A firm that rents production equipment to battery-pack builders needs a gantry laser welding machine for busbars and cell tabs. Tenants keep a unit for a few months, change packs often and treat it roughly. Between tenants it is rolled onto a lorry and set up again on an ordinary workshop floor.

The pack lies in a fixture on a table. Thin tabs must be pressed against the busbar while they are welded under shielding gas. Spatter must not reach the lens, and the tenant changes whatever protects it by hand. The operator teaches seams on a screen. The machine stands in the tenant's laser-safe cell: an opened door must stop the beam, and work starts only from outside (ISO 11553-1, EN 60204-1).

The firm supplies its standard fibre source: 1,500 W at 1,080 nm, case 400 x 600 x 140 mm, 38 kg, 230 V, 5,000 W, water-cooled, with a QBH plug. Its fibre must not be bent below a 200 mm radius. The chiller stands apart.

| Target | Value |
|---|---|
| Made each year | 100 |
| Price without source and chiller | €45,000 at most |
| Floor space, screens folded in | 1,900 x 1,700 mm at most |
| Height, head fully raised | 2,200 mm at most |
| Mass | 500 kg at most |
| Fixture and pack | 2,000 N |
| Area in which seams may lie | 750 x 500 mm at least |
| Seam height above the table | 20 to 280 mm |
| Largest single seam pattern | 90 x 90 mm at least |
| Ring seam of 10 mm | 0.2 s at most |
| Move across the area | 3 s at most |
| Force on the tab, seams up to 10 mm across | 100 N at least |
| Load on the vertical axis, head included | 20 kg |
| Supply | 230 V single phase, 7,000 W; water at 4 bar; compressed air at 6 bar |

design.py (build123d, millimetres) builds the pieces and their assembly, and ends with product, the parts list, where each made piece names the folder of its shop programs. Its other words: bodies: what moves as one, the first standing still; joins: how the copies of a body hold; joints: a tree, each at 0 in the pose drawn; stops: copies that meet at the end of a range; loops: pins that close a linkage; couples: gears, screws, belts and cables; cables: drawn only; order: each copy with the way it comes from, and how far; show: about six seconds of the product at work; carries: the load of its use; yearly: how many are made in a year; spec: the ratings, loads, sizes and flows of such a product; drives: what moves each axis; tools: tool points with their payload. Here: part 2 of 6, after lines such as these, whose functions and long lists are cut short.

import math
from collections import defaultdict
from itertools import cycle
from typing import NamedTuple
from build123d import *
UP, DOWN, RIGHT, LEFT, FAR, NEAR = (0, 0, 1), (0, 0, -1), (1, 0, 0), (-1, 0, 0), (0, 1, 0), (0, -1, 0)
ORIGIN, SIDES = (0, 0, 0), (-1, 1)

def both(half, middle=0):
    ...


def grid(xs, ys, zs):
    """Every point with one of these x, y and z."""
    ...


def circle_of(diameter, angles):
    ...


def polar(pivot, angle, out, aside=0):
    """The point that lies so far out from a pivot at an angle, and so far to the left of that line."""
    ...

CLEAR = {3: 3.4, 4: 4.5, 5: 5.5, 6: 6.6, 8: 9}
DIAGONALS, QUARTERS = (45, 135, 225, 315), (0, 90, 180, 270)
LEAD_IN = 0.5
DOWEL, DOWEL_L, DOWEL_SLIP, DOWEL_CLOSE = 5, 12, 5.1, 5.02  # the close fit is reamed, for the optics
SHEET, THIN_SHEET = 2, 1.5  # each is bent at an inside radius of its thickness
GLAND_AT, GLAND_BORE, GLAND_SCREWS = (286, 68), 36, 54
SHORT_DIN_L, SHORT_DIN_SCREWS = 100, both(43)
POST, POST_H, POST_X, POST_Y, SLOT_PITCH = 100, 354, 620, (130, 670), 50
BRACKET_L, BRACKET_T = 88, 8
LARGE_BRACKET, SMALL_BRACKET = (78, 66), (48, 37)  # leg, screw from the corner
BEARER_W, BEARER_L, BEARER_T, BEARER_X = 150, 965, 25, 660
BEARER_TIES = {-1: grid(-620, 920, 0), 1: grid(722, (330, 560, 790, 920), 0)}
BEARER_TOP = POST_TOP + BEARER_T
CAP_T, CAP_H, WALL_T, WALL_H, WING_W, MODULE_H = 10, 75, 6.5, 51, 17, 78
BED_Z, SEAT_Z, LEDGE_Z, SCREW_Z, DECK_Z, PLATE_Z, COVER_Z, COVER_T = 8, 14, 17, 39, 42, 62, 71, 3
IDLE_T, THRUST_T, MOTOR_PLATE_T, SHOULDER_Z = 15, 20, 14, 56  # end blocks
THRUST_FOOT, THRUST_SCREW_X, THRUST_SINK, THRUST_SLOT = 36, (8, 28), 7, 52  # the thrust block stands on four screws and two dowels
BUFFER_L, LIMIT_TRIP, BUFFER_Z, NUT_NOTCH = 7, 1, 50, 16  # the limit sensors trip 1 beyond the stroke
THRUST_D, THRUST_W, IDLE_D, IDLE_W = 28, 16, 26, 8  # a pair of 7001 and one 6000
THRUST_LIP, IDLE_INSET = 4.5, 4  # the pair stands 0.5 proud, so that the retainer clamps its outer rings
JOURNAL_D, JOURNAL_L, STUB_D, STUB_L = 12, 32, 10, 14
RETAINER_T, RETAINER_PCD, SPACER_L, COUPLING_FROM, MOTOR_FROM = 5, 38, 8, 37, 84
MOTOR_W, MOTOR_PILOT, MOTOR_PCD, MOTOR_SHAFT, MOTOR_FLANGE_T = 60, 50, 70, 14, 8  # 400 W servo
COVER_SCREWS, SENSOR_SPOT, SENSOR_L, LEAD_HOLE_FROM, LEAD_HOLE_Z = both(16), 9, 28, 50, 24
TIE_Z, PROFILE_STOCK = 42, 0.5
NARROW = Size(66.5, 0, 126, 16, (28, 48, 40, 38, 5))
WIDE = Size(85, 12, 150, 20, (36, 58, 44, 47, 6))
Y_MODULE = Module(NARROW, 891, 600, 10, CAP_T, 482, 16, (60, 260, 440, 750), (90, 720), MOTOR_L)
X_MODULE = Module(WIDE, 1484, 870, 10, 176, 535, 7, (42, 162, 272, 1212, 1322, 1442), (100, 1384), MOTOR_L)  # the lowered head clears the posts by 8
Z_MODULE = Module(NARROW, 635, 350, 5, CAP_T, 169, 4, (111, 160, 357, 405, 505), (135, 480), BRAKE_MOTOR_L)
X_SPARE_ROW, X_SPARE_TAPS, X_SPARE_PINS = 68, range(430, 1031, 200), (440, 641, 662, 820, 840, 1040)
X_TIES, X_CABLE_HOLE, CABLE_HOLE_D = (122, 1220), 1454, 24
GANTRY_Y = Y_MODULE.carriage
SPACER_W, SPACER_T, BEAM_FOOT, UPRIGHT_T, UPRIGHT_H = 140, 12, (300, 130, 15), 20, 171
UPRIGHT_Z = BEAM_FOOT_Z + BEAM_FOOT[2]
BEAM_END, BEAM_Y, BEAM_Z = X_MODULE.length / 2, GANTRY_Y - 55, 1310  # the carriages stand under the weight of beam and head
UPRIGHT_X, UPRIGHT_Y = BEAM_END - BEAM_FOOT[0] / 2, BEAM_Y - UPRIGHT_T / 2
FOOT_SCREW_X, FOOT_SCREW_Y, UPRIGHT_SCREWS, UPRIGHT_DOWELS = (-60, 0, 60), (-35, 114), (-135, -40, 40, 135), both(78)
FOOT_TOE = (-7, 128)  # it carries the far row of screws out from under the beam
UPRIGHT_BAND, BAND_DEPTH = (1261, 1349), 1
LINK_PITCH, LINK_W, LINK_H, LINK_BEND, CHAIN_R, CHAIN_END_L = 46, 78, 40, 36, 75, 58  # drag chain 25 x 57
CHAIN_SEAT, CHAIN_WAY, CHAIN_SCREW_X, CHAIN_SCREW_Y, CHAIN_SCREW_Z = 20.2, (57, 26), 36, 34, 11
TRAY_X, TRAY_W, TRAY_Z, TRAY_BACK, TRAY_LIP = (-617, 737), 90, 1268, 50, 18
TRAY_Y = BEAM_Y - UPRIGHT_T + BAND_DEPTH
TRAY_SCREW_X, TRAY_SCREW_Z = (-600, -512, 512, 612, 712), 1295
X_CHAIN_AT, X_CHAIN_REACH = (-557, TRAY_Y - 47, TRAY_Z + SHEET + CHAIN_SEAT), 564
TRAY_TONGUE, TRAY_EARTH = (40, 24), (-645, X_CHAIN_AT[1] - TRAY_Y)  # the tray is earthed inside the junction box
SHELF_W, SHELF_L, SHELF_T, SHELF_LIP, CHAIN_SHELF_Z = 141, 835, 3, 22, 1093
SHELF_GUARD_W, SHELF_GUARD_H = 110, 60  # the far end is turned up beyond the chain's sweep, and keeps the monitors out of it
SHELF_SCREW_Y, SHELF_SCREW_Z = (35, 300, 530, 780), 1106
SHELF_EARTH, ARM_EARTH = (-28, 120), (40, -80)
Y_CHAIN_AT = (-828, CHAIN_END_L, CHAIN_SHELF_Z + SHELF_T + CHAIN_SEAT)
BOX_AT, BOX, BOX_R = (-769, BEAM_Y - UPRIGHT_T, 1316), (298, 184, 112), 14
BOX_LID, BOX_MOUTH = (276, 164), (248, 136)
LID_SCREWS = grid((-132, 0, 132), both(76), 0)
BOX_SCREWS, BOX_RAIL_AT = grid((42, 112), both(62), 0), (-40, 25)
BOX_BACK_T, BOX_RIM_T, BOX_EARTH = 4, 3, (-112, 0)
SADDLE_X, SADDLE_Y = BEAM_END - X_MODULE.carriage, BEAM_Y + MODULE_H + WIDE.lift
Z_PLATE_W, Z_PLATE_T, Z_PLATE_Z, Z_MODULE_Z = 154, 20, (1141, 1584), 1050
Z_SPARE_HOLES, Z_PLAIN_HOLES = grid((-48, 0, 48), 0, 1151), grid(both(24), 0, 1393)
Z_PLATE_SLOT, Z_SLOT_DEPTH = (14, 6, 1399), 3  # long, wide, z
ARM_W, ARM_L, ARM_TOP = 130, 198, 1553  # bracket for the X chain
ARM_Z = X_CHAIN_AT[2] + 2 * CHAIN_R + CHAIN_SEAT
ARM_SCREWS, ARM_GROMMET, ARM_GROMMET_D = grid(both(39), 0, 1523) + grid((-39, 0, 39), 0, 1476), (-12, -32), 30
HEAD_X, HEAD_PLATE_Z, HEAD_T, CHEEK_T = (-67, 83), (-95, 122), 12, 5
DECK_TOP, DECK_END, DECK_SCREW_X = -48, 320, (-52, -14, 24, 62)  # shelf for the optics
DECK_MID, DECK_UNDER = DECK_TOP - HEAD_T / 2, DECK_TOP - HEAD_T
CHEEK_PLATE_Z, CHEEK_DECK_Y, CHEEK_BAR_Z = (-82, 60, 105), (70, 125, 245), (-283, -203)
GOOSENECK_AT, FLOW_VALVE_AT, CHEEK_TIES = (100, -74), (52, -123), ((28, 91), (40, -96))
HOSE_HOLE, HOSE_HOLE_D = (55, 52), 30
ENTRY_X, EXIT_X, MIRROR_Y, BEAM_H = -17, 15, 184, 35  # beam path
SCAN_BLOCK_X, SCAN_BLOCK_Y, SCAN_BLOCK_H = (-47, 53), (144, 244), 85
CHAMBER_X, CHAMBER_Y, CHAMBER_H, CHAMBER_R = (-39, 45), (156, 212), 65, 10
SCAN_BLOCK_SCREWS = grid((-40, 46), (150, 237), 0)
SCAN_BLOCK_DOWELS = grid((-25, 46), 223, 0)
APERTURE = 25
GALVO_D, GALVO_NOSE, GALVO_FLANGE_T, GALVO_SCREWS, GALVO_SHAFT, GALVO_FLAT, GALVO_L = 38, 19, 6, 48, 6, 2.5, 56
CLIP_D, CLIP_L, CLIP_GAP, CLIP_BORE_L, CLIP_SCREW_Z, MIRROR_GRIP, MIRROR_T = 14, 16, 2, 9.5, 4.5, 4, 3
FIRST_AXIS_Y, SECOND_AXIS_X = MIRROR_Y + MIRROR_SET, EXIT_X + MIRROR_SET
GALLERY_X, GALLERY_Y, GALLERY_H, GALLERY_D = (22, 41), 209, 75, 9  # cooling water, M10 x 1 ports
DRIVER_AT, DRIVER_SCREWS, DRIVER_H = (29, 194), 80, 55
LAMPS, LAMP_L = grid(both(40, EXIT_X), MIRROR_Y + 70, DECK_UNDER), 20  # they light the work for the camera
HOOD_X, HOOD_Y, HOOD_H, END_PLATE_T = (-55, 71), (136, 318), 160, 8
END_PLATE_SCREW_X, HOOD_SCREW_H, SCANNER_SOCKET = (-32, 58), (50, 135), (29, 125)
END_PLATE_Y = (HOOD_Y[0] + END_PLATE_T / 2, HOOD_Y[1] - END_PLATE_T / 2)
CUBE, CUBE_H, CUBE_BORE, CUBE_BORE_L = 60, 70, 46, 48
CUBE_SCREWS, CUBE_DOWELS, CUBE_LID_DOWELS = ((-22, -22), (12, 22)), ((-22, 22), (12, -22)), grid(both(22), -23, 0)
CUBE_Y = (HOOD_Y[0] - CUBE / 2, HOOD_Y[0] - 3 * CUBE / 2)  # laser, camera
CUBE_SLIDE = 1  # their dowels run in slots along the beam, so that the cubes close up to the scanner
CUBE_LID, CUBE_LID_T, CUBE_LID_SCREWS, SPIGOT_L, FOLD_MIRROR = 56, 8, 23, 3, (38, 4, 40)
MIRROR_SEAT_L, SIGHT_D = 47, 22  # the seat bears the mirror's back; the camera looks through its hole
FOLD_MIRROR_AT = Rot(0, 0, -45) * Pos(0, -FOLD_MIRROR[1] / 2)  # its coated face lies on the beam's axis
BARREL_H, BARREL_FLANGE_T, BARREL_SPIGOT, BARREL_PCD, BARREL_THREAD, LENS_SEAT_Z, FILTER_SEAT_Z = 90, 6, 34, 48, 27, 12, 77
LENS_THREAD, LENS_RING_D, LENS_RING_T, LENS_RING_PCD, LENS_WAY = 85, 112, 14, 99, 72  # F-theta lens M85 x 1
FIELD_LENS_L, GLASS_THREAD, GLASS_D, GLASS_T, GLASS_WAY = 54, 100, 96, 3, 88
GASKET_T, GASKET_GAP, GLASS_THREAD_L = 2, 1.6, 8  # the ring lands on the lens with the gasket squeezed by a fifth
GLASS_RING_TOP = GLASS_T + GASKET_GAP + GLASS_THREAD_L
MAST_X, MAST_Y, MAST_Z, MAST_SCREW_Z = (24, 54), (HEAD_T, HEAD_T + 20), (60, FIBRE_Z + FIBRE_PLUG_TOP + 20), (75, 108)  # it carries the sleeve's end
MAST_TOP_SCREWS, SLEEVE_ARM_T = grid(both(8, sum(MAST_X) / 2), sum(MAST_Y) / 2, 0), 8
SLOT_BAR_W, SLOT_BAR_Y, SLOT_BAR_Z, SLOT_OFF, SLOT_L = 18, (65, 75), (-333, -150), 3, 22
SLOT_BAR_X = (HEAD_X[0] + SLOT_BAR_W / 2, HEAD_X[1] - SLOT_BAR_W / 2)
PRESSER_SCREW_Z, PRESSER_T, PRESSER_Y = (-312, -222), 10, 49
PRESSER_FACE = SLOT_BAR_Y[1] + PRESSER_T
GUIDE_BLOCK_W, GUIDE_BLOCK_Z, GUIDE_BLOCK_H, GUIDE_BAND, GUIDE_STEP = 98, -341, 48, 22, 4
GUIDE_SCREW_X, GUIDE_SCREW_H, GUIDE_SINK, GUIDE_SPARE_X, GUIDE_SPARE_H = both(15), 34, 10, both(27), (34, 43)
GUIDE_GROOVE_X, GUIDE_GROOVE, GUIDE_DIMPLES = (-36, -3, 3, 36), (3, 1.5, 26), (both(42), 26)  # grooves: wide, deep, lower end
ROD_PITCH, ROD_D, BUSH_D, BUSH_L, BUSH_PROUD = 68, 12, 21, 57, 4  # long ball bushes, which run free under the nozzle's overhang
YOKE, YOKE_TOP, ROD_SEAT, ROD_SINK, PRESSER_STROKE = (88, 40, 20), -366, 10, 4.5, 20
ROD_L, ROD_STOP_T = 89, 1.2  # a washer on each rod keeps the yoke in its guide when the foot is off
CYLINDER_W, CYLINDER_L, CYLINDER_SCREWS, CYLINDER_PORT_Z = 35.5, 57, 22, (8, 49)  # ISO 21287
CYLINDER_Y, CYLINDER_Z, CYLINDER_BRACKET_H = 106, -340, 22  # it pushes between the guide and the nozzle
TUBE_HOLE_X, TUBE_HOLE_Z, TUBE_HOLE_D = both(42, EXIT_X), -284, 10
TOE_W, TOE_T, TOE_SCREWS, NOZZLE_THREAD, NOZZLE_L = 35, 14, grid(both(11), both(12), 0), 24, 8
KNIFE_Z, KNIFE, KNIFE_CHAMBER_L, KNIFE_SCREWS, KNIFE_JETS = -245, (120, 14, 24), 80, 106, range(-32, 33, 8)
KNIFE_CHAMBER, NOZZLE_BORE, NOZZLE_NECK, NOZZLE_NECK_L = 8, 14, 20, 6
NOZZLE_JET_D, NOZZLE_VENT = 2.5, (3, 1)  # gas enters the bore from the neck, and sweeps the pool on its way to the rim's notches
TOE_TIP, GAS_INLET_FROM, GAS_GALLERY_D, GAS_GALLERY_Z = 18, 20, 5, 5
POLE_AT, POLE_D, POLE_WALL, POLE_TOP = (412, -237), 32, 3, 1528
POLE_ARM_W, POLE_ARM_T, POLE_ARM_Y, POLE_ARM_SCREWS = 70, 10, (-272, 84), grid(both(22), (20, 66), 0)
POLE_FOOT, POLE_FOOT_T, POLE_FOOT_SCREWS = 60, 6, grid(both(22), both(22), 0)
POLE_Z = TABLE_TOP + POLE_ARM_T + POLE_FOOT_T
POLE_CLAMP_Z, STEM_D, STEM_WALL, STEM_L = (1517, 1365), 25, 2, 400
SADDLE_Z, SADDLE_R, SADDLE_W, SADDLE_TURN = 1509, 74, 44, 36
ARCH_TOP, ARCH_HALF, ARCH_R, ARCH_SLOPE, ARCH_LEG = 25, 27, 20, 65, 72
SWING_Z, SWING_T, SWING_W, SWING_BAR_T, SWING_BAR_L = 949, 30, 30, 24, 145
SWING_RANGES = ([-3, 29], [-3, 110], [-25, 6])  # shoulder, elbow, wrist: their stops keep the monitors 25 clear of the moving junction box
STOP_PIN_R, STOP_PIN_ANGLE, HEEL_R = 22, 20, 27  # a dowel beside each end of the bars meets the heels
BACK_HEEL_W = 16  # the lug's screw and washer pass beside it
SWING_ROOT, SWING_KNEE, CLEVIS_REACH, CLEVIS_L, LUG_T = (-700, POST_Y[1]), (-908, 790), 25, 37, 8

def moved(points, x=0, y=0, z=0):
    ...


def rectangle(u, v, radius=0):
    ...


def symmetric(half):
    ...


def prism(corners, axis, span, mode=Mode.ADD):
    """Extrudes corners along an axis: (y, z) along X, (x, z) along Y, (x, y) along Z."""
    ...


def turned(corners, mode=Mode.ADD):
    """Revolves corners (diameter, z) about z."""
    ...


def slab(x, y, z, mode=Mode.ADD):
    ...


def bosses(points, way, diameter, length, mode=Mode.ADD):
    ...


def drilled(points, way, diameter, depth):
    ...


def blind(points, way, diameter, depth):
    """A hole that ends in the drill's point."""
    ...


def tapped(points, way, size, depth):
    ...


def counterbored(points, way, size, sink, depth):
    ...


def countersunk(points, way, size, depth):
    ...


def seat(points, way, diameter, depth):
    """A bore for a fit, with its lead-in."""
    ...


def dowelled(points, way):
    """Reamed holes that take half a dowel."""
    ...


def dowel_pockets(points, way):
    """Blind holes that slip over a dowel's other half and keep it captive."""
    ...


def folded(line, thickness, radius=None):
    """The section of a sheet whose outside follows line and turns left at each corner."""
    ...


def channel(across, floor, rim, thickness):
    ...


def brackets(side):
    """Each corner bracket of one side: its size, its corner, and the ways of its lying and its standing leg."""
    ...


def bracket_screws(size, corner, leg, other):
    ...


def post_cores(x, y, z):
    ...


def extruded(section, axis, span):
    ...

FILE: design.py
def bracket_section(size):
    leg, web = size[0], size[1] - 10
    rim = [(0, 0, 1), (leg, 0, 1), (leg, BRACKET_T, 1), (web, BRACKET_T, 2), (BRACKET_T, web, 2), (BRACKET_T, leg, 1), (0, leg, 1)]
    if size == SMALL_BRACKET:
        return rim, [[(6, 6, 1.5), (24, 6, 1.5), (6, 24, 1.5)]]
    cell = [(36, 6, 1.5), (53, 6, 1.5), (32, 27, 1.5), (23.5, 18.5, 1.5)]
    return rim, [[(6, 6, 1.5), (31, 6, 1.5), (6, 31, 1.5)], cell, [(v, u, r) for u, v, r in cell]]


def corner_bracket(size):
    with BuildPart() as bracket:
        extruded(bracket_section(size), "Z", both(BRACKET_L / 2))
        drilled(grid(size[1], 0, both(SLOT_PITCH / 2)), FAR, CLEAR[8], BRACKET_T)
        drilled(grid(0, size[1], both(SLOT_PITCH / 2)), RIGHT, CLEAR[8], BRACKET_T)
    return bracket.part


def make_large_bracket():
    return corner_bracket(LARGE_BRACKET)


def make_small_bracket():
    return corner_bracket(SMALL_BRACKET)


def bearer(side):
    with BuildPart() as plate:
        slab(both(BEARER_W / 2), (0, BEARER_L), (-BEARER_T, 0))
        counterbored([p for y in POST_Y for p in post_cores(side * (POST_X - BEARER_X), y, 0)], DOWN, 8, 9, BEARER_T)
        tapped(moved([p for row in brackets(side) if row[3] == DOWN for p in bracket_screws(*row)], -side * BEARER_X, 0, -BEARER_TOP), UP, 8, 13)
        tapped(grid(both(NARROW.mount), Y_MODULE.mounts, 0), DOWN, 5, 11)
        tapped(moved(BEARER_TIES[side], -side * BEARER_X, 0, -BEARER_T), UP, 4, 7)
        if side < 0:
            tapped(grid(-BEARER_W / 2, SHELF_SCREW_Y, SHELF_SCREW_Z - BEARER_TOP), RIGHT, 5, 10)
            dowel_pockets(grid(-NARROW.mount, Y_MODULE.pins, 0), DOWN)  # the left module is the datum; the right one is set parallel to it
    return plate.part


def make_left_bearer():
    return bearer(-1)


def make_right_bearer():
    return bearer(1)


# ---------------------------------------------------------------- Made pieces: linear modules


def base_section(size, stock=0):
    """The channel; as extruded it has stock on its two soles, its rail seats and their shoulders."""
    half, lift, inner = size.half, size.lift, size.half - WALL_T
    groove = [(half, 30 + lift), (half - 1, 31 + lift), (half, 32 + lift)]
    rim = [(half / 2, 0.5), (half / 2 + 0.5 + stock, -stock), (half, -stock), *groove, (half, WALL_H + lift, 1), (inner, WALL_H + lift, 1), (inner, LEDGE_Z + lift)]
    rim += [(size.ledge - stock, LEDGE_Z + lift), (size.ledge - stock, SEAT_Z + lift + stock), (size.rail - 8 + stock / 2, SEAT_Z + lift + stock), (size.rail - 11, BED_Z + lift)]
    return symmetric(rim), [rectangle(both(15, y), (5, 15), 3) for y in (-34, 0, 34) if lift]


def module_base(module):
    size, ends = module.size, (CAP_T, module.length - CAP_T)
    with BuildPart() as base:
        extruded(base_section(size), "X", ends)
        tapped(grid(module.rail_holes, both(size.rail), SEAT_Z + size.lift), DOWN, 4, 8)
        tapped(grid(module.block_x + module.thrust_x, both(size.block_screw), SEAT_Z + size.lift), DOWN, 6, 9.5)
        dowelled(grid(module.thrust + THRUST_FOOT / 2, both(size.block_screw), SEAT_Z + size.lift), DOWN)
        dowelled(grid(module.pins, size.mount, 0), UP)
        tapped(grid(module.sensors, size.sensor, BED_Z + size.lift), DOWN, 3, 5)
        counterbored(grid(module.mounts, both(size.mount), LEDGE_Z + size.lift), DOWN, 5, 6 + size.lift, LEDGE_Z + size.lift)
        for x, way in zip(ends, (RIGHT, LEFT)):
            tapped([(x, y, z) for y, z in size.cap_screws], way, 3, 9)
        if module == Y_MODULE:
            drilled([(module.thrust + LEAD_HOLE_FROM, -size.half, LEAD_HOLE_Z + size.lift)], FAR, 6.5, 2 * size.half)  # for the sensor lead
        if module == X_MODULE:
            tapped(grid(X_SPARE_TAPS, both(X_SPARE_ROW), 0), UP, 6, 10)
            drilled(grid(X_SPARE_PINS, both(X_SPARE_ROW), 0), UP, 9, 10)
            drilled(grid(X_TIES, size.half, TIE_Z + size.lift), NEAR, 4, WALL_T)
            drilled([(X_CABLE_HOLE, 0, 0)], UP, CABLE_HOLE_D, BED_Z + size.lift)
    return base.part


def cover_section(size):
    edge, top = size.half - WING_W - 2, COVER_Z + COVER_T + size.lift
    return symmetric([(edge - 14, top, 8), (edge, top - 4.5, 3), (edge, top - 9.5, 1), (edge - 2.5, top - 9.5, 1), (edge - 2.5, top - 6.5, 1), (edge - 14.5, top - COVER_T, 5)]), []


def module_cover(module):
    with BuildPart() as cover:
        extruded(cover_section(module.size), "X", (CAP_T + 0.5, module.length - CAP_T - 0.5))
        drilled(grid(module.block_x, COVER_SCREWS, COVER_Z + module.size.lift), UP, CLEAR[3], COVER_T)
    return cover.part


def carriage_section(size, stock=0):
    """Nut boss, deck and two wings; as extruded it has stock under the deck and on the wings."""
    boss, deck, out = size.nut[1] / 2, size.half - WALL_T - 1, size.half - 0.5
    rim = [(boss, LEDGE_Z, 2), (boss, DECK_Z - stock), (deck, DECK_Z - stock), (deck, WALL_H + 2, 1), (out, WALL_H + 2, 1), (out, MODULE_H + stock), (out - WING_W, MODULE_H + stock), (out - WING_W, PLATE_Z, 1)]
    return symmetric([(c[0], c[1] + size.lift, *c[2:]) for c in rim]), []


def module_carriage(size):
    end, top, notch = size.carriage / 2, MODULE_H + size.lift, size.nut[1] / 2 + 0.5
    face = end - NUT_NOTCH
    with BuildPart() as carriage:
        extruded(carriage_section(size), "X", both(end))
        drilled([(end, 0, size.axis)], LEFT, 2 * notch, NUT_NOTCH)
        seat([(face, 0, size.axis)], LEFT, size.nut[0], 48)
        drilled([(face, 0, size.axis)], LEFT, size.nut[0] - 1, size.carriage)
        tapped([(face, y, size.axis + z) for y, z in size.nut_screws], LEFT, size.nut[4], 12)
        counterbored(moved(size.block_screws, z=top), DOWN, 4, MODULE_H - DECK_Z - 12, MODULE_H - DECK_Z)
        tapped(grid(size.blocks, both(size.wing), top), DOWN, 6, 13.5)
        dowelled(grid(0, both(size.wing), top), DOWN)
        for x, way in ((-end, RIGHT), (end, LEFT)):
            tapped(grid(x, both(size.rail), BUFFER_Z + size.lift), way, 4, 8)
    return carriage.part


def end_block(size, thickness, tongue=False):
    """A bridge between the base's shoulders, from x = 0 to thickness."""
    half = size.ledge - 0.05
    rim = [(half, SEAT_Z), (half, SHOULDER_Z, 1), (MOTOR_W / 2, SHOULDER_Z, 4.5), (MOTOR_W / 2, COVER_Z, 2)]
    if tongue:
        rim = [(MOTOR_W / 2 - 1, BED_Z + 1), (MOTOR_W / 2 - 1, SEAT_Z, 4.5), *rim]
    prism(symmetric([(c[0], c[1] - SCREW_Z, *c[2:]) for c in rim]), "X", (0, thickness))
    drilled(grid(thickness / 2, both(size.block_screw), SHOULDER_Z - SCREW_Z), DOWN, CLEAR[6], SHOULDER_Z - SEAT_Z)


def idle_block(size):
    with BuildPart() as block:
        end_block(size, IDLE_T)
        seat([ORIGIN], RIGHT, IDLE_D, IDLE_T)
        tapped(grid(IDLE_T / 2, COVER_SCREWS, COVER_Z - SCREW_Z), DOWN, 3, 6)
    return block.part


def thrust_block(size):
    foot, top = SEAT_Z - SCREW_Z, SHOULDER_Z + THRUST_SINK - SCREW_Z
    with BuildPart() as block:
        prism(rectangle(both(size.ledge - 0.2), (foot, top), 1), "X", (0, THRUST_FOOT))
        slab((THRUST_T, THRUST_FOOT), both(THRUST_SLOT / 2), (foot, top), Mode.SUBTRACT)
        counterbored(grid(THRUST_SCREW_X, both(size.block_screw), top), DOWN, 6, THRUST_SINK, top - foot)
        dowel_pockets(grid(THRUST_FOOT / 2, both(size.block_screw), foot), UP)
        seat([(THRUST_T, 0, 0)], LEFT, THRUST_D, THRUST_T - THRUST_LIP)
        drilled([ORIGIN], RIGHT, THRUST_D - 4, THRUST_T)
        tapped([(THRUST_T, y, z) for y, z in circle_of(RETAINER_PCD, DIAGONALS)], LEFT, 4, 9)
    return block.part


def motor_plate(size):
    with BuildPart() as plate:
        end_block(size, MOTOR_PLATE_T, tongue=True)
        seat([(MOTOR_PLATE_T, 0, 0)], LEFT, MOTOR_PILOT, 4)
        drilled([ORIGIN], RIGHT, 36, MOTOR_PLATE_T)
        drilled([(0, y, z) for y, z in circle_of(MOTOR_PCD, DIAGONALS)], RIGHT, 5, MOTOR_PLATE_T)
        tapped(grid(MOTOR_PLATE_T / 2, COVER_SCREWS, COVER_Z - SCREW_Z), DOWN, 3, 6)
    return plate.part


def make_bearing_retainer():
    with BuildPart() as ring:
        turned(rectangle((THRUST_D - 4, RETAINER_PCD + 10), (0, RETAINER_T)))
        chamfer(ring.edges().filter_by(GeomType.CIRCLE).group_by(Axis.Z)[-1], LEAD_IN)
        drilled(moved(circle_of(RETAINER_PCD, DIAGONALS)), UP, CLEAR[4], RETAINER_T)
    return ring.part


def make_bearing_spacer():
    with BuildPart() as sleeve:
        turned(rectangle((JOURNAL_D + 0.1, 17), (0, SPACER_L)))
        chamfer(sleeve.edges().filter_by(GeomType.CIRCLE).group_by(Axis.Z)[0], 0.3)
    return sleeve.part


def end_cap(size, window=False):
    half, top = size.half + 1, CAP_H + size.lift
    with BuildPart() as cap:
        prism(symmetric([(half, 0, 4), (half, top - 10, 18), (half - 36, top, 10)]), "Z", (0, CAP_T))
        fillet(cap.edges().group_by(Axis.Z)[-1], 2)
        if window:
            prism(rectangle(both(MOTOR_W / 2 + 0.5), both(MOTOR_W / 2 + 0.5, size.axis), 1), "Z", (0, CAP_T), Mode.SUBTRACT)
        else:
            prism(rectangle(both(half - 10), (16, top - 12), 8), "Z", (0, CAP_T - 3), Mode.SUBTRACT)
        counterbored(moved(size.cap_screws, z=CAP_T), DOWN, 3, 2, CAP_T)
    return cap.part


def make_y_base():
    return module_base(Y_MODULE)


def make_x_base():
    return module_base(X_MODULE)


def make_z_base():
    return module_base(Z_MODULE)


def make_y_cover():
    return module_cover(Y_MODULE)


def make_x_cover():
    return module_cover(X_MODULE)


def make_z_cover():
    return module_cover(Z_MODULE)


def make_narrow_carriage():
    return module_carriage(NARROW)


def make_wide_carriage():
    return module_carriage(WIDE)


def make_narrow_idle_block():
    return idle_block(NARROW)


def make_wide_idle_block():
    return idle_block(WIDE)


def make_narrow_thrust_block():
    return thrust_block(NARROW)


def make_wide_thrust_block():
    return thrust_block(WIDE)


def make_narrow_motor_plate():
    return motor_plate(NARROW)


def make_wide_motor_plate():
    return motor_plate(WIDE)


def make_narrow_end_cap():
    return end_cap(NARROW)


def make_wide_end_cap():
    return end_cap(WIDE)


def make_motor_cap():
    return end_cap(NARROW, window=True)


# ---------------------------------------------------------------- Made pieces: beam and saddle


def make_spacer_plate():
    foot = UPRIGHT_Y - GANTRY_Y
    with BuildPart() as plate:
        prism(rectangle(both(SPACER_W / 2), (foot - BEAM_FOOT[1] / 2, foot + FOOT_TOE[1]), 1), "Z", (0, SPACER_T))
        counterbored(grid(both(NARROW.wing), NARROW.blocks, SPACER_T), DOWN, 6, 6.5, SPACER_T)
        dowel_pockets(grid(both(NARROW.wing), 0, 0), UP)
        drilled(moved(grid(FOOT_SCREW_X, FOOT_SCREW_Y, 0), y=foot), UP, 6, SPACER_T)
    return plate.part


def beam_foot(side):
    (long, wide, thick), (instep, toe) = BEAM_FOOT, FOOT_TOE
    rim = [(-long / 2, -wide / 2, 1), (long / 2, -wide / 2, 1), (long / 2, toe, 1), (instep, toe, 1), (instep, wide / 2, 10), (-long / 2, wide / 2, 1)]
    with BuildPart() as foot:
        prism([(side * x, y, radius) for x, y, radius in rim], "Z", (0, thick))
        drilled(moved(grid(FOOT_SCREW_X, FOOT_SCREW_Y, 0), side * (BEARER_X - UPRIGHT_X)), UP, CLEAR[6], thick)  # the play squares the beam
        counterbored(grid(UPRIGHT_SCREWS, 0, 0), UP, 8, 8.5, thick)
        dowel_pockets(grid(UPRIGHT_DOWELS, 0, thick), DOWN)
    return foot.part


def make_beam_foot():
    return beam_foot(1)


def make_left_beam_foot():
    return beam_foot(-1)


def upright(side):
    half, face = BEAM_FOOT[0] / 2, -UPRIGHT_T / 2

    def own(points):
        return [p for p in moved(points, -side * UPRIGHT_X, 0, -UPRIGHT_Z) if abs(p[0]) < half]

    with BuildPart() as plate:
        slab(both(half), both(UPRIGHT_T / 2), (0, UPRIGHT_H))
        slab(both(half), (face, face + BAND_DEPTH), [z - UPRIGHT_Z for z in UPRIGHT_BAND], Mode.SUBTRACT)
        tapped(grid(UPRIGHT_SCREWS, 0, 0), UP, 8, 16)
        dowelled(grid(UPRIGHT_DOWELS, 0, 0), UP)
        tapped(own(grid([BEAM_END - x for x in X_MODULE.mounts], -face, both(WIDE.mount, BEAM_Z))), NEAR, 5, 11)
        dowel_pockets(own(grid([BEAM_END - x for x in X_MODULE.pins], -face, BEAM_Z + WIDE.mount)), NEAR)
        tapped(own(grid(TRAY_SCREW_X, face + BAND_DEPTH, TRAY_SCREW_Z)), FAR, 5, 10)
        if side < 0:
            tapped(own([(BOX_AT[0] + u, face, BOX_AT[2] + v) for u, v, _ in BOX_SCREWS]), FAR, 5, 10)
            drilled(own([(BEAM_END - X_CABLE_HOLE, face, BEAM_Z)]), FAR, CABLE_HOLE_D, UPRIGHT_T)
    return plate.part


def make_left_upright():
    return upright(-1)


def make_right_upright():
    return upright(1)


def make_chain_tray():
    with BuildPart() as tray:
        prism(folded([(-TRAY_W, TRAY_LIP), (-TRAY_W, 0), (0, 0), (0, TRAY_BACK)], SHEET), "X", TRAY_X)
        slab((TRAY_X[0] - TRAY_TONGUE[0], TRAY_X[0]), both(TRAY_TONGUE[1] / 2, TRAY_EARTH[1]), (0, SHEET))
        drilled(moved([TRAY_EARTH]), UP, 4, SHEET)
        drilled(grid(TRAY_SCREW_X, 0, TRAY_SCREW_Z - TRAY_Z), NEAR, CLEAR[5], SHEET)
        drilled(grid(X_CHAIN_AT[0] - CHAIN_SCREW_X, both(CHAIN_SCREW_Y, X_CHAIN_AT[1] - TRAY_Y), 0), UP, CLEAR[4], SHEET)
    return tray.part


def make_chain_shelf():
    height, relief = SHELF_SCREW_Z - CHAIN_SHELF_Z, 2 * SHELF_T + 0.5
    with BuildPart() as shelf:
        prism(channel((-SHELF_W, 0), 0, SHELF_LIP, SHELF_T), "Y", (0, SHELF_L - relief))
        prism(folded([(0, 0), (SHELF_L, 0), (SHELF_L, SHELF_GUARD_H)], SHELF_T), "X", (relief - SHELF_W, relief - SHELF_W + SHELF_GUARD_W))
        drilled(grid(0, SHELF_SCREW_Y, height), LEFT, CLEAR[5], SHELF_W)  # the outer holes pass the driver
        drilled(moved([SHELF_EARTH]), UP, 4, SHELF_T)
        drilled(grid(both(CHAIN_SCREW_Y, Y_CHAIN_AT[0] + BEARER_X + BEARER_W / 2), Y_CHAIN_AT[1] - CHAIN_SCREW_X, 0), UP, CLEAR[4], SHELF_T)
    return shelf.part


def box_wall(window):
    """Half of the junction box's wall, open toward -x."""
    x, y = BOX[0] / 2, BOX[1] / 2
    with BuildPart() as wall:
        prism(folded([(0, -y), (x, -y), (x, y), (0, y)], SHEET, BOX_R - SHEET), "Z", (BOX_BACK_T, BOX[2] - BOX_RIM_T))
        if window:
            way = rectangle((TRAY_Z - 1 - BOX_AT[2], X_CHAIN_AT[2] + CHAIN_WAY[1] / 2 + 2 - BOX_AT[2]), both(CHAIN_WAY[0] / 2 + 2, BOX_AT[1] - X_CHAIN_AT[1]), 3)
            prism(way, "X", (x - SHEET, x), Mode.SUBTRACT)
    return wall.part


def make_box_outer_wall():
    return box_wall(window=False)


def make_box_inner_wall():
    return box_wall(window=True)


def box_chain_screws(z):
    return grid(both(CHAIN_SCREW_Y, Y_CHAIN_AT[0] - BOX_AT[0]), both(CHAIN_SCREW_Z, Y_CHAIN_AT[2] + 2 * CHAIN_R - BOX_AT[2]), z)


def make_box_back():
    with BuildPart() as back:
        with BuildSketch():
            RectangleRounded(*BOX[:2], BOX_R)
            with Locations((Y_CHAIN_AT[0] - BOX_AT[0], Y_CHAIN_AT[2] + 2 * CHAIN_R - BOX_AT[2])):
                RectangleRounded(CHAIN_WAY[0] + 1, CHAIN_WAY[1] + 4, 3, mode=Mode.SUBTRACT)
            with Locations((BEAM_END - X_CABLE_HOLE - BOX_AT[0], BEAM_Z - BOX_AT[2])):
                Circle(CABLE_HOLE_D / 2 + 2, mode=Mode.SUBTRACT)
        extrude(amount=BOX_BACK_T)
        drilled(BOX_SCREWS, UP, CLEAR[5], BOX_BACK_T)
        drilled(box_chain_screws(0), UP, CLEAR[4], BOX_BACK_T)
        drilled(moved(grid(SHORT_DIN_SCREWS, 0, 0), *BOX_RAIL_AT) + moved([BOX_EARTH]), UP, 4, BOX_BACK_T)
    return back.part


def make_box_rim():
    with BuildPart() as rim:
        with BuildSketch():
            RectangleRounded(*BOX[:2], BOX_R)
            RectangleRounded(*BOX_MOUTH, 4, mode=Mode.SUBTRACT)
        extrude(amount=BOX_RIM_T)
        drilled(LID_SCREWS, UP, 3, BOX_RIM_T)
    return rim.part


def make_box_lid():
    with BuildPart() as lid:
        with BuildSketch():
            RectangleRounded(*BOX_LID, 4)
        extrude(amount=THIN_SHEET)
        drilled(LID_SCREWS, UP, CLEAR[3], THIN_SHEET)
    return lid.part


def make_z_plate():
    with BuildPart() as plate:
        prism(rectangle(both(Z_PLATE_W / 2), Z_PLATE_Z, 3), "Y", (0, Z_PLATE_T))
        counterbored(grid(WIDE.blocks, Z_PLATE_T, both(WIDE.wing, BEAM_Z)), NEAR, 6, 6.5, Z_PLATE_T)
        dowel_pockets(grid(0, 0, both(WIDE.wing, BEAM_Z)), FAR)
        drilled(moved(grid(both(NARROW.mount), 0, Z_MODULE.mounts), z=Z_MODULE_Z) + Z_SPARE_HOLES + ARM_SCREWS, FAR, 5, Z_PLATE_T)
        dowel_pockets(moved(grid(NARROW.mount, Z_PLATE_T, Z_MODULE.pins), z=Z_MODULE_Z), NEAR)
        drilled(Z_PLAIN_HOLES, FAR, CLEAR[6], Z_PLATE_T)
        with BuildSketch(Plane.XZ):
            with Locations((0, Z_PLATE_SLOT[2])):
                SlotOverall(*Z_PLATE_SLOT[:2])
        extrude(amount=-Z_SLOT_DEPTH, mode=Mode.SUBTRACT)
    return plate.part


def arm_chain_screws(z):
    return grid(X_CHAIN_AT[0] + X_CHAIN_REACH - CHAIN_SCREW_X - SADDLE_X, both(CHAIN_SCREW_Y, X_CHAIN_AT[1] - SADDLE_Y), z)


def make_chain_bracket():
    with BuildPart() as bracket:
        prism(folded([(-ARM_L, ARM_Z), (0, ARM_Z), (0, ARM_TOP)], SHEET), "X", both(ARM_W / 2))
        drilled(ARM_SCREWS, NEAR, CLEAR[5], SHEET)
        drilled(arm_chain_screws(ARM_Z), UP, CLEAR[4], SHEET)
        drilled([(*ARM_GROMMET, ARM_Z)], UP, ARM_GROMMET_D, SHEET)
        drilled([(*ARM_EARTH, ARM_Z)], UP, 4, SHEET)
    return bracket.part


def make_bracket_gusset():
    floor, relief = ARM_Z + SHEET, 2 * SHEET
    with BuildPart() as gusset:
        prism([(-SHEET, floor + relief), (-SHEET, ARM_TOP), (-10, ARM_TOP, 3), (-ARM_L, floor + 8, 3), (-ARM_L, floor), (-SHEET - relief, floor)], "X", both(SHEET / 2))
    return gusset.part


# ---------------------------------------------------------------- Made pieces: head


def mast_screws(y):
    return grid(sum(MAST_X) / 2, y, MAST_SCREW_Z)


def make_head_plate():
    with BuildPart() as plate:
        slab(HEAD_X, (0, HEAD_T), HEAD_PLATE_Z)
        counterbored(grid(both(NARROW.wing), HEAD_T, NARROW.blocks), NEAR, 6, 6.5, HEAD_T)
        dowel_pockets(grid(both(NARROW.wing), 0, 0), FAR)
        counterbored(grid(DECK_SCREW_X, 0, DECK_MID), FAR, 5, 5.5, HEAD_T)
        drilled(mast_screws(0), FAR, 6, HEAD_T)
        for x, way in zip(HEAD_X, (RIGHT, LEFT)):
            tapped(grid(x, HEAD_T / 2, CHEEK_PLATE_Z), way, 5, 13)
    return plate.part


def make_sleeve_mast():
    with BuildPart() as mast:
        slab(MAST_X, MAST_Y, MAST_Z)
        drilled(mast_screws(MAST_Y[0]), FAR, CLEAR[6], MAST_Y[1] - MAST_Y[0])
        tapped(moved(MAST_TOP_SCREWS, z=MAST_Z[1]), DOWN, 6, 15)
    return mast.part


def head_gland_screws(z):
    return grid(both(GLAND_SCREWS / 2, ENTRY_X), CUBE_Y[0], z)


def make_sleeve_arm():
    (left, right), (near, far) = both(36, ENTRY_X), both(26, CUBE_Y[0])
    rim = [(MAST_X[0] - 2, MAST_Y[0]), (MAST_X[1], MAST_Y[0]), (MAST_X[1], MAST_Y[1]), (right, far), (left, far), (left, near)]
    with BuildPart() as arm:
        prism([(*p, 4) for p in rim], "Z", (0, SLEEVE_ARM_T))
        drilled([(ENTRY_X, CUBE_Y[0], 0)], UP, GLAND_BORE, SLEEVE_ARM_T)
        drilled(head_gland_screws(0), UP, 5, SLEEVE_ARM_T)
        drilled(MAST_TOP_SCREWS, UP, CLEAR[6], SLEEVE_ARM_T)
    return arm.part


def under_cubes(pattern, z):
    return [p for y in CUBE_Y for p in moved(pattern, ENTRY_X, y, z)]

def make_head_shelf():
    with BuildPart() as shelf:
        slab(HEAD_X, (HEAD_T, DECK_END), (DECK_UNDER, DECK_TOP))
        drilled([(EXIT_X, MIRROR_Y, DECK_UNDER)], UP, LENS_WAY, HEAD_T)
        seat([(*HOSE_HOLE, DECK_UNDER)], UP, HOSE_HOLE_D, HEAD_T)
        counterbored(moved(SCAN_BLOCK_SCREWS, z=DECK_UNDER) + under_cubes(CUBE_SCREWS, DECK_UNDER), UP, 5, 5.5, HEAD_T)
        counterbored(grid(END_PLATE_SCREW_X, END_PLATE_Y, DECK_UNDER), UP, 4, 4.5, HEAD_T)
        seat(moved(SCAN_BLOCK_DOWELS, z=DECK_TOP), DOWN, DOWEL_CLOSE, HEAD_T)
        with BuildSketch(Plane.XY.offset(DECK_UNDER)):
            with Locations(*under_cubes(CUBE_DOWELS, 0)):
                SlotCenterToCenter(CUBE_SLIDE, DOWEL_CLOSE, rotation=90)
        extrude(amount=HEAD_T, mode=Mode.SUBTRACT)
        drilled(LAMPS, UP, 8, HEAD_T)
        tapped(moved(circle_of(LENS_RING_PCD, QUARTERS), EXIT_X, MIRROR_Y, DECK_UNDER), UP, 4, 8)
        tapped(grid(DECK_SCREW_X, HEAD_T, DECK_MID), FAR, 5, 11)
        for x, way in zip(HEAD_X, (RIGHT, LEFT)):
            tapped(grid(x, CHEEK_DECK_Y, DECK_MID), way, 5, 13)
    return shelf.part


def cheek_screws(x):
    return grid(x, HEAD_T / 2, CHEEK_PLATE_Z) + grid(x, CHEEK_DECK_Y, DECK_MID)


def cheek_bar_screws(x):
    return grid(x, sum(SLOT_BAR_Y) / 2, CHEEK_BAR_Z)


def make_head_cheek():
    back, nose, leg, low = -2, CHEEK_DECK_Y[-1] + 15, both(20, sum(SLOT_BAR_Y) / 2), SLOT_BAR_Z[0]
    rim = [(back, HEAD_PLATE_Z[1]), (30, HEAD_PLATE_Z[1]), (165, DECK_MID + 12), (nose, DECK_MID + 12), (nose, DECK_MID - 12), (135, DECK_MID - 12)]
    rim += [(leg[1], -190), (leg[1], low), (leg[0], low), (leg[0], -190), (back, HEAD_PLATE_Z[0])]
    with BuildPart() as cheek:
        prism([(*p, 4) for p in rim], "X", (0, CHEEK_T))
        drilled(cheek_screws(0) + cheek_bar_screws(0), RIGHT, CLEAR[5], CHEEK_T)
        drilled([(0, *GOOSENECK_AT), (0, *FLOW_VALVE_AT)], RIGHT, 10.4, CHEEK_T)
        drilled([(0, *p) for p in CHEEK_TIES], RIGHT, 4, CHEEK_T)
    return cheek.part


def make_scanner_block():
    with BuildPart() as block:
        slab(SCAN_BLOCK_X, SCAN_BLOCK_Y, (0, SCAN_BLOCK_H))
        prism(rectangle(CHAMBER_X, CHAMBER_Y, CHAMBER_R), "Z", (0, CHAMBER_H), Mode.SUBTRACT)
        drilled([(ENTRY_X, SCAN_BLOCK_Y[0], BEAM_H)], FAR, APERTURE, CHAMBER_Y[0] - SCAN_BLOCK_Y[0] + 1)
        seat([(ENTRY_X, FIRST_AXIS_Y, SCAN_BLOCK_H)], DOWN, GALVO_D, SCAN_BLOCK_H - CHAMBER_H)
        tapped(grid(ENTRY_X, both(GALVO_SCREWS / 2, FIRST_AXIS_Y), SCAN_BLOCK_H), DOWN, 4, 8)
        seat([(SECOND_AXIS_X, SCAN_BLOCK_Y[1], BEAM_H)], NEAR, GALVO_D, SCAN_BLOCK_Y[1] - CHAMBER_Y[1] + 3)
        tapped(grid(SECOND_AXIS_X, SCAN_BLOCK_Y[1], both(GALVO_SCREWS / 2, BEAM_H)), NEAR, 4, 8)
        for mouths, way, depth in ((grid(GALLERY_X, SCAN_BLOCK_Y[0], GALLERY_H), FAR, GALLERY_Y - SCAN_BLOCK_Y[0] + 4), ([(SCAN_BLOCK_X[1], GALLERY_Y, GALLERY_H)], LEFT, 9)):
            drilled(mouths, way, GALLERY_D, depth)
            drilled(mouths, way, 10, 7)
        drilled([(SCAN_BLOCK_X[1], GALLERY_Y, GALLERY_H)], LEFT, GALLERY_D - 2, SCAN_BLOCK_X[1] - GALLERY_X[0])
        tapped(grid(DRIVER_AT[0], both(DRIVER_SCREWS / 2, DRIVER_AT[1]), SCAN_BLOCK_H), DOWN, 3, 6)
        tapped(SCAN_BLOCK_SCREWS, UP, 5, 11)
        dowelled(SCAN_BLOCK_DOWELS, UP)
    return block.part


def scanner_plate(entry):
    with BuildPart() as plate:
        prism([(HOOD_X[0], 0), (HOOD_X[1], 0), (HOOD_X[1], HOOD_H, 2), (HOOD_X[0], HOOD_H, 2)], "Y", both(END_PLATE_T / 2))
        tapped(grid(END_PLATE_SCREW_X, 0, 0), UP, 4, 10)
        for x, way in zip(HOOD_X, (RIGHT, LEFT)):
            tapped(grid(x, 0, HOOD_SCREW_H), way, 3, 8)
        if entry:
            drilled([(ENTRY_X, -END_PLATE_T / 2, BEAM_H)], FAR, APERTURE, END_PLATE_T)
            drilled(grid(GALLERY_X, -END_PLATE_T / 2, GALLERY_H), FAR, 17, END_PLATE_T)
            drilled([(SCANNER_SOCKET[0], -END_PLATE_T / 2, SCANNER_SOCKET[1])], FAR, 16, END_PLATE_T)  # M16 x 1.5
    return plate.part


def make_scanner_entry_plate():
    return scanner_plate(entry=True)


def make_scanner_front_plate():
    return scanner_plate(entry=False)


def make_scanner_hood():
    across = (HOOD_X[0] - THIN_SHEET, HOOD_X[1] + THIN_SHEET)
    with BuildPart() as hood:
        prism(folded([(across[1], HOOD_H + THIN_SHEET), (across[0], HOOD_H + THIN_SHEET), (across[0], 0.3)], THIN_SHEET), "Y", HOOD_Y)
        drilled(grid(across[0], END_PLATE_Y, HOOD_SCREW_H), RIGHT, CLEAR[3], THIN_SHEET)
    return hood.part


def make_scanner_side():
    with BuildPart() as side:
        slab((0, THIN_SHEET), HOOD_Y, (0.3, HOOD_H - 0.3))
        drilled(grid(0, END_PLATE_Y, HOOD_SCREW_H), RIGHT, CLEAR[3], THIN_SHEET)
    return side.part


def make_mirror_cube():
    with BuildPart() as cube:
        slab(both(CUBE / 2), both(CUBE / 2), (0, CUBE_H))
        seat([(CUBE / 2, 0, BEAM_H)], LEFT, CUBE_BORE, CUBE_BORE_L)
        drilled([(0, -CUBE / 2, BEAM_H)], FAR, APERTURE, CUBE)
        drilled([(0, 0, CUBE_H)], DOWN, APERTURE, CUBE_H - BEAM_H - APERTURE / 2 - 1)
        seat([(0, 0, CUBE_H)], DOWN, BARREL_SPIGOT, SPIGOT_L + 0.5)
        tapped(moved(circle_of(BARREL_PCD, DIAGONALS), z=CUBE_H), DOWN, 4, 8)
        tapped([(CUBE / 2, y, BEAM_H + z) for y, z, _ in cube_lid_screws(0)], LEFT, 3, 9)
        tapped(moved(CUBE_SCREWS), UP, 5, 11)
        dowelled(moved(CUBE_DOWELS), UP)
        dowelled([(CUBE / 2, y, BEAM_H + z) for y, z, _ in CUBE_LID_DOWELS], LEFT)
    return cube.part


def cube_lid_screws(z):
    return grid(both(CUBE_LID_SCREWS), both(CUBE_LID_SCREWS - 5, 2), z)


def make_mirror_lid():  # its two dowels set the mirror's angle
    with BuildPart() as lid:
        prism(rectangle(both(CUBE_LID / 2), both(CUBE_LID / 2), 3), "Z", (0, CUBE_LID_T))
        bosses([ORIGIN], DOWN, CUBE_BORE - 0.2, SPIGOT_L)
        with BuildSketch() as mirror_seat:
            Circle(CUBE_BORE / 2 - 1)
            with Locations(FOLD_MIRROR_AT * Pos(0, -FOLD_MIRROR[1] / 2)):
                Rectangle(CUBE_BORE, CUBE_BORE, align=(Align.CENTER, Align.MIN), mode=Mode.SUBTRACT)
            fillet(mirror_seat.vertices(), 1)
        extrude(amount=-MIRROR_SEAT_L)
        drilled([(-CUBE_BORE / 2, 0, -CUBE / 2)], RIGHT, SIGHT_D, CUBE_BORE)
        drilled(cube_lid_screws(0), UP, CLEAR[3], CUBE_LID_T)
        seat(moved(CUBE_LID_DOWELS, z=CUBE_LID_T), DOWN, DOWEL_CLOSE, CUBE_LID_T)
    return lid.part


def make_mirror_clip():
    with BuildPart() as clip:
        bosses([ORIGIN], UP, CLIP_D, CLIP_L)
        seat([ORIGIN], UP, GALVO_SHAFT, CLIP_L)
        slab(both(CLIP_D), both(MIRROR_T / 2 + 0.05), (CLIP_L - MIRROR_GRIP, CLIP_L), Mode.SUBTRACT)
        drilled([(0, 0, CLIP_SCREW_Z)], FAR, 3, CLIP_D)
    return clip.part


def make_lens_barrel():  # one holds the collimating lens, one the camera's
    spigot, core = BARREL_SPIGOT - 0.05, BARREL_THREAD - 1.1
    outside = [(spigot - 1, -SPIGOT_L), (spigot, LEAD_IN - SPIGOT_L), (spigot, 0), (58, 0), (58, BARREL_FLANGE_T), (38, BARREL_FLANGE_T), (38, BARREL_H - 1), (36, BARREL_H)]
    inside = [(BARREL_THREAD, BARREL_H), (BARREL_THREAD, BARREL_H - 10), (core, BARREL_H - 10), (core, FILTER_SEAT_Z), (23, FILTER_SEAT_Z)]
    inside += [(23, LENS_SEAT_Z), (APERTURE + 0.1, LENS_SEAT_Z), (APERTURE + 0.1, LENS_SEAT_Z - 2), (core, LENS_SEAT_Z - 2), (core, LENS_SEAT_Z - 4), (BARREL_THREAD, LENS_SEAT_Z - 4), (BARREL_THREAD, -SPIGOT_L)]
    with BuildPart() as barrel:
        turned(outside + inside)
        drilled(moved(circle_of(BARREL_PCD, DIAGONALS)), UP, CLEAR[4], BARREL_FLANGE_T)
    return barrel.part


def make_lens_ring():
    with BuildPart() as ring:
        turned([(LENS_THREAD, 0), (LENS_RING_D, 0), (LENS_RING_D, LENS_RING_T - 1), (LENS_RING_D - 2, LENS_RING_T), (LENS_THREAD, LENS_RING_T)])
        counterbored(moved(circle_of(LENS_RING_PCD, QUARTERS), z=LENS_RING_T), DOWN, 4, 4.5, LENS_RING_T)
    return ring.part


def make_glass_ring():  # knurled for the hand
    core, out = GLASS_THREAD - 1.1, GLASS_THREAD + 8
    with BuildPart() as ring:
        turned([(GLASS_WAY, -3), (out, -3), (out, GLASS_RING_TOP - 1), (out - 2, GLASS_RING_TOP), (GLASS_THREAD, GLASS_RING_TOP), (GLASS_THREAD, GLASS_T), (core, GLASS_T), (core, 1), (GLASS_D + 0.2, 1), (GLASS_D + 0.2, 0), (GLASS_WAY, 0)])
    return ring.part


def make_glass_gasket():
    with BuildPart() as gasket:
        turned(rectangle((GLASS_D - 5, GLASS_D + 2), (0, GASKET_T)))
    return gasket.part


def make_slotted_bar():
    with BuildPart() as bar:
        slab(both(SLOT_BAR_W / 2), SLOT_BAR_Y, SLOT_BAR_Z)
        with BuildSketch(Plane.XZ.offset(-SLOT_BAR_Y[1])):
            with Locations(*[(SLOT_OFF, z) for z in PRESSER_SCREW_Z]):
                SlotOverall(SLOT_L, CLEAR[5], rotation=90)
        extrude(amount=SLOT_BAR_Y[1] - SLOT_BAR_Y[0], mode=Mode.SUBTRACT)
        drilled(cheek_bar_screws(-SLOT_BAR_W / 2), RIGHT, 5, SLOT_BAR_W)
    return bar.part


def presser_screws(y):
    return grid([x + SLOT_OFF for x in SLOT_BAR_X], y, PRESSER_SCREW_Z)


def make_presser_plate():
    top, waist, toe, tongue, y = PRESSER_SCREW_Z[1] + 15, SLOT_BAR_Z[0], YOKE_TOP - 12, YOKE_TOP + 3, SLOT_BAR_Y[1]
    skirt = symmetric([(-60, waist, 4.5), (-60, toe, 1), (-47, toe, 1), (-47, GUIDE_BLOCK_Z, 4.4), (-38, GUIDE_BLOCK_Z, 4.4), (-38, tongue, 1)])
    left, right = HEAD_X[0] + 4, HEAD_X[1] - 0.5
    with BuildPart() as plate:
        prism([(right, waist, 1), (right, top, 1), (left, top, 1), (left, waist, 1), *[(c[0] + EXIT_X, *c[1:]) for c in skirt]], "Y", (y, PRESSER_FACE))
        drilled(presser_screws(y) + moved(grid(GUIDE_SCREW_X, y, GUIDE_BLOCK_Z + GUIDE_SCREW_H) + [(0, y, KNIFE_Z)], EXIT_X), FAR, 5, PRESSER_T)
        drilled(grid(both(KNIFE_SCREWS / 2, EXIT_X), y, KNIFE_Z), FAR, 4, PRESSER_T)
        drilled([(EXIT_X, y, CYLINDER_Z - CYLINDER_BRACKET_H / 2)], FAR, CLEAR[6], PRESSER_T)
        drilled(grid(TUBE_HOLE_X, y, TUBE_HOLE_Z), FAR, TUBE_HOLE_D, PRESSER_T)
    return plate.part


def make_air_knife():
    with BuildPart() as knife:
        slab(both(KNIFE[0] / 2), (0, KNIFE[1]), both(KNIFE[2] / 2))
        with BuildSketch(Plane.XZ):
            SlotCenterToCenter(KNIFE_CHAMBER_L, 10)
        extrude(amount=-KNIFE_CHAMBER, mode=Mode.SUBTRACT)
        drilled(grid(KNIFE_JETS, 0, 0), FAR, 1.5, KNIFE[1])
        drilled(grid(both(KNIFE_SCREWS / 2), 0, 0), FAR, CLEAR[4], KNIFE[1])
    return knife.part


def cylinder_screws(z):
    return grid(both(CYLINDER_SCREWS / 2), both(CYLINDER_SCREWS / 2), z)


def make_guide_block():
    face, back = GUIDE_STEP - YOKE[1] / 2, SLOT_BAR_Y[1] - PRESSER_Y
    with BuildPart() as block:
        slab(both(GUIDE_BLOCK_W / 2), (face, back), (0, GUIDE_BLOCK_H))
        slab(both(GUIDE_BLOCK_W / 2), (face - GUIDE_STEP, face), (0, GUIDE_BAND))
        seat(grid(both(ROD_PITCH / 2), 0, 0), UP, BUSH_D, GUIDE_BLOCK_H)
        counterbored(grid(GUIDE_SCREW_X, face, GUIDE_SCREW_H), FAR, 5, GUIDE_SINK, back - face)
        blind(grid(GUIDE_SPARE_X, face, GUIDE_SPARE_H), FAR, CLEAR[6], 4)
        blind(grid(GUIDE_DIMPLES[0], face, GUIDE_DIMPLES[1]), FAR, CLEAR[3], 2)
        with BuildSketch(Plane.XZ.offset(-face)):
            with Locations(*[(x, GUIDE_BLOCK_H) for x in GUIDE_GROOVE_X]):
                SlotCenterToCenter(2 * (GUIDE_BLOCK_H - GUIDE_GROOVE[2]), GUIDE_GROOVE[0], rotation=90)
        extrude(amount=-GUIDE_GROOVE[1], mode=Mode.SUBTRACT)
    return block.part


def make_cylinder_bracket():
    back = PRESSER_FACE - CYLINDER_Y
    with BuildPart() as bracket:
        prism(rectangle(both(20), (back, 17), 2), "Z", (0, CYLINDER_BRACKET_H))
        drilled([ORIGIN], UP, 11, CYLINDER_BRACKET_H)
        counterbored(cylinder_screws(0), UP, 5, 5.5, CYLINDER_BRACKET_H)
        tapped([(0, back, CYLINDER_BRACKET_H / 2)], FAR, 6, 11.5)
    return bracket.part


def make_guide_rod():  # hardened and ground shaft, h6
    with BuildPart() as rod:
        bosses([ORIGIN], UP, ROD_D - 0.01, ROD_L)
        chamfer(rod.edges().filter_by(GeomType.CIRCLE), LEAD_IN)
        tapped([ORIGIN], UP, 6, 13)
        tapped([(0, 0, ROD_L)], DOWN, 5, 11)
    return rod.part


def make_presser_yoke():
    with BuildPart() as yoke:
        prism(rectangle(both(YOKE[0] / 2), both(YOKE[1] / 2), 2), "Z", (-YOKE[2], 0))
        seat(grid(both(ROD_PITCH / 2), 0, 0), DOWN, ROD_D, ROD_SEAT)
        counterbored(grid(both(ROD_PITCH / 2), 0, -YOKE[2]), UP, 6, ROD_SINK, YOKE[2])
        tapped(moved(TOE_SCREWS, z=-YOKE[2]), UP, 4, 8)
    return yoke.part


def make_presser_foot():  # for rings up to 12 across; it unscrews, with its gas tube, for seams that need the whole field
    reach = MIRROR_Y - PRESSER_Y
    with BuildPart() as foot:
        prism(symmetric([(TOE_W / 2, -YOKE[1] / 2, 1), (TOE_W / 2, reach + TOE_TIP, 12)]), "Z", (0, TOE_T))
        counterbored(TOE_SCREWS, UP, 4, 4.5, TOE_T)
        counterbored([(0, CYLINDER_Y - PRESSER_Y, 0)], UP, 6, 7, TOE_T)
        drilled([(0, reach, 0)], UP, NOZZLE_THREAD, TOE_T)  # M24 x 1.5
        tip = [(0, reach + TOE_TIP, GAS_GALLERY_Z)]  # the gas gallery is drilled from here and plugged
        blind(tip, NEAR, GAS_GALLERY_D, TOE_TIP + GAS_INLET_FROM)
        drilled(tip, NEAR, 6, TOE_TIP)
        tapped([(0, reach - GAS_INLET_FROM, TOE_T)], DOWN, 5, 6.2)
    return foot.part


def make_presser_nozzle():
    tip = [(NOZZLE_BORE, -NOZZLE_L), (20, -NOZZLE_L), (30, -4), (30, 0), (NOZZLE_NECK, 0), (NOZZLE_NECK, NOZZLE_NECK_L)]
    with BuildPart() as nozzle:
        turned([*tip, (NOZZLE_THREAD, NOZZLE_NECK_L), (NOZZLE_THREAD, TOE_T - 1), (NOZZLE_THREAD - 2, TOE_T), (NOZZLE_BORE, TOE_T)])
        for way in (RIGHT, FAR, LEFT, NEAR):
            drilled([(0, 0, NOZZLE_NECK_L / 2)], way, NOZZLE_JET_D, NOZZLE_NECK)
        with Locations((0, 0, -NOZZLE_L)), PolarLocations(0, 2, angular_range=180):
            Box(30, NOZZLE_VENT[0], 2 * NOZZLE_VENT[1], mode=Mode.SUBTRACT)
    return nozzle.part


# ---------------------------------------------------------------- Made pieces: cable pole and monitor arm


def make_pole_arm():
    with BuildPart() as arm:
        slab(both(POLE_ARM_W / 2), POLE_ARM_Y, (0, POLE_ARM_T))
        countersunk(moved(POLE_ARM_SCREWS, z=POLE_ARM_T), DOWN, 6, POLE_ARM_T)
        drilled(moved(POLE_FOOT_SCREWS, y=POLE_AT[1]), UP, 6, POLE_ARM_T)
    return arm.part


def make_pole_foot():
    with BuildPart() as foot:
        with BuildSketch():
            RectangleRounded(POLE_FOOT, POLE_FOOT, 3)
            Circle(5, mode=Mode.SUBTRACT)  # drain
        extrude(amount=POLE_FOOT_T)
        drilled(POLE_FOOT_SCREWS, UP, CLEAR[6], POLE_FOOT_T)
    return foot.part


def make_pole_tube():
    with BuildPart() as tube:
        turned(rectangle((POLE_D - 2 * POLE_WALL, POLE_D), (0, POLE_TOP - POLE_Z)))
        drilled(grid(0, 0, [z - POLE_Z for z in POLE_CLAMP_Z]), NEAR, CLEAR[6], POLE_D)
    return tube.part


def make_saddle_stem():  # slides in the pole
    with BuildPart() as stem:
        turned(rectangle((STEM_D - 2 * STEM_WALL, STEM_D), (-STEM_L, 0)))
    return stem.part


def arch(leg, outset=0):
    """The right half of the saddle's underside: the end of its leg and its shoulder."""
    slope = math.radians(ARCH_SLOPE)
    x, z = ARCH_HALF + outset * math.tan(slope / 2), ARCH_TOP + outset
    return [(x + leg * math.cos(slope), z - leg * math.sin(slope)), (x, z)]


def make_saddle_strip():
    with BuildPart() as strip:
        prism(folded(symmetric(arch(ARCH_LEG, SHEET)), SHEET, ARCH_R), "Y", both(SADDLE_W / 2))
    return strip.part


def make_saddle_cheek():
    end, shoulder = arch(2 * ARCH_LEG)
    with BuildPart() as cheek:
        bosses([(0, -SHEET / 2, 0)], FAR, 2 * SADDLE_R, SHEET)
        prism(symmetric([end, (*shoulder, ARCH_R)]), "Y", both(SHEET), Mode.SUBTRACT)
        drilled([(0, -SHEET / 2, SADDLE_R - 5)], FAR, 2.5, SHEET)
    return cheek.part


def make_swing_lug():
    reach, nose = -SWING_ROOT[0] - POST_X - POST / 2, 12
    pin, flange = 90 - STOP_PIN_ANGLE + SWING_RANGES[0][1], symmetric([(-nose, LUG_T, 4.5), (-40, LUG_T, 1), (-40, 0)])
    heel = [(*polar((0, reach), pin, nose, DOWEL / 2), 4.5), (*polar((0, reach), pin, HEEL_R, DOWEL / 2), 1.5), (-nose, reach + HEEL_R - 1, 1.5)]
    tip, root = (polar((0, reach), 90 - STOP_PIN_ANGLE + SWING_RANGES[0][0], out, -DOWEL / 2) for out in (HEEL_R, nose))
    back_heel = [(nose, reach - nose, 4.5), (BACK_HEEL_W, reach, 4), (BACK_HEEL_W, tip[1], 1), (*tip, 1), (*root, 4.5)]
    with BuildPart() as lug:
        prism([*flange, *back_heel, *heel], "Z", (0, SWING_T))
        drilled([(0, reach, 0)], UP, CLEAR[8], SWING_T)
        drilled(grid(both(SLOT_PITCH / 2), 0, SWING_T / 2), FAR, CLEAR[8], LUG_T)
    return lug.part


def stop_pins(z):
    x, y = polar(ORIGIN, STOP_PIN_ANGLE, STOP_PIN_R)
    return grid(both(SWING_BAR_L / 2 - x), y, z)


def make_swing_bar():
    with BuildPart() as bar:
        with BuildSketch():
            SlotCenterToCenter(SWING_BAR_L, SWING_W)
        extrude(amount=SWING_BAR_T)
        drilled(grid(both(SWING_BAR_L / 2), 0, 0), UP, CLEAR[8], SWING_BAR_T)
        dowelled(stop_pins(SWING_BAR_T), DOWN)
    return bar.part
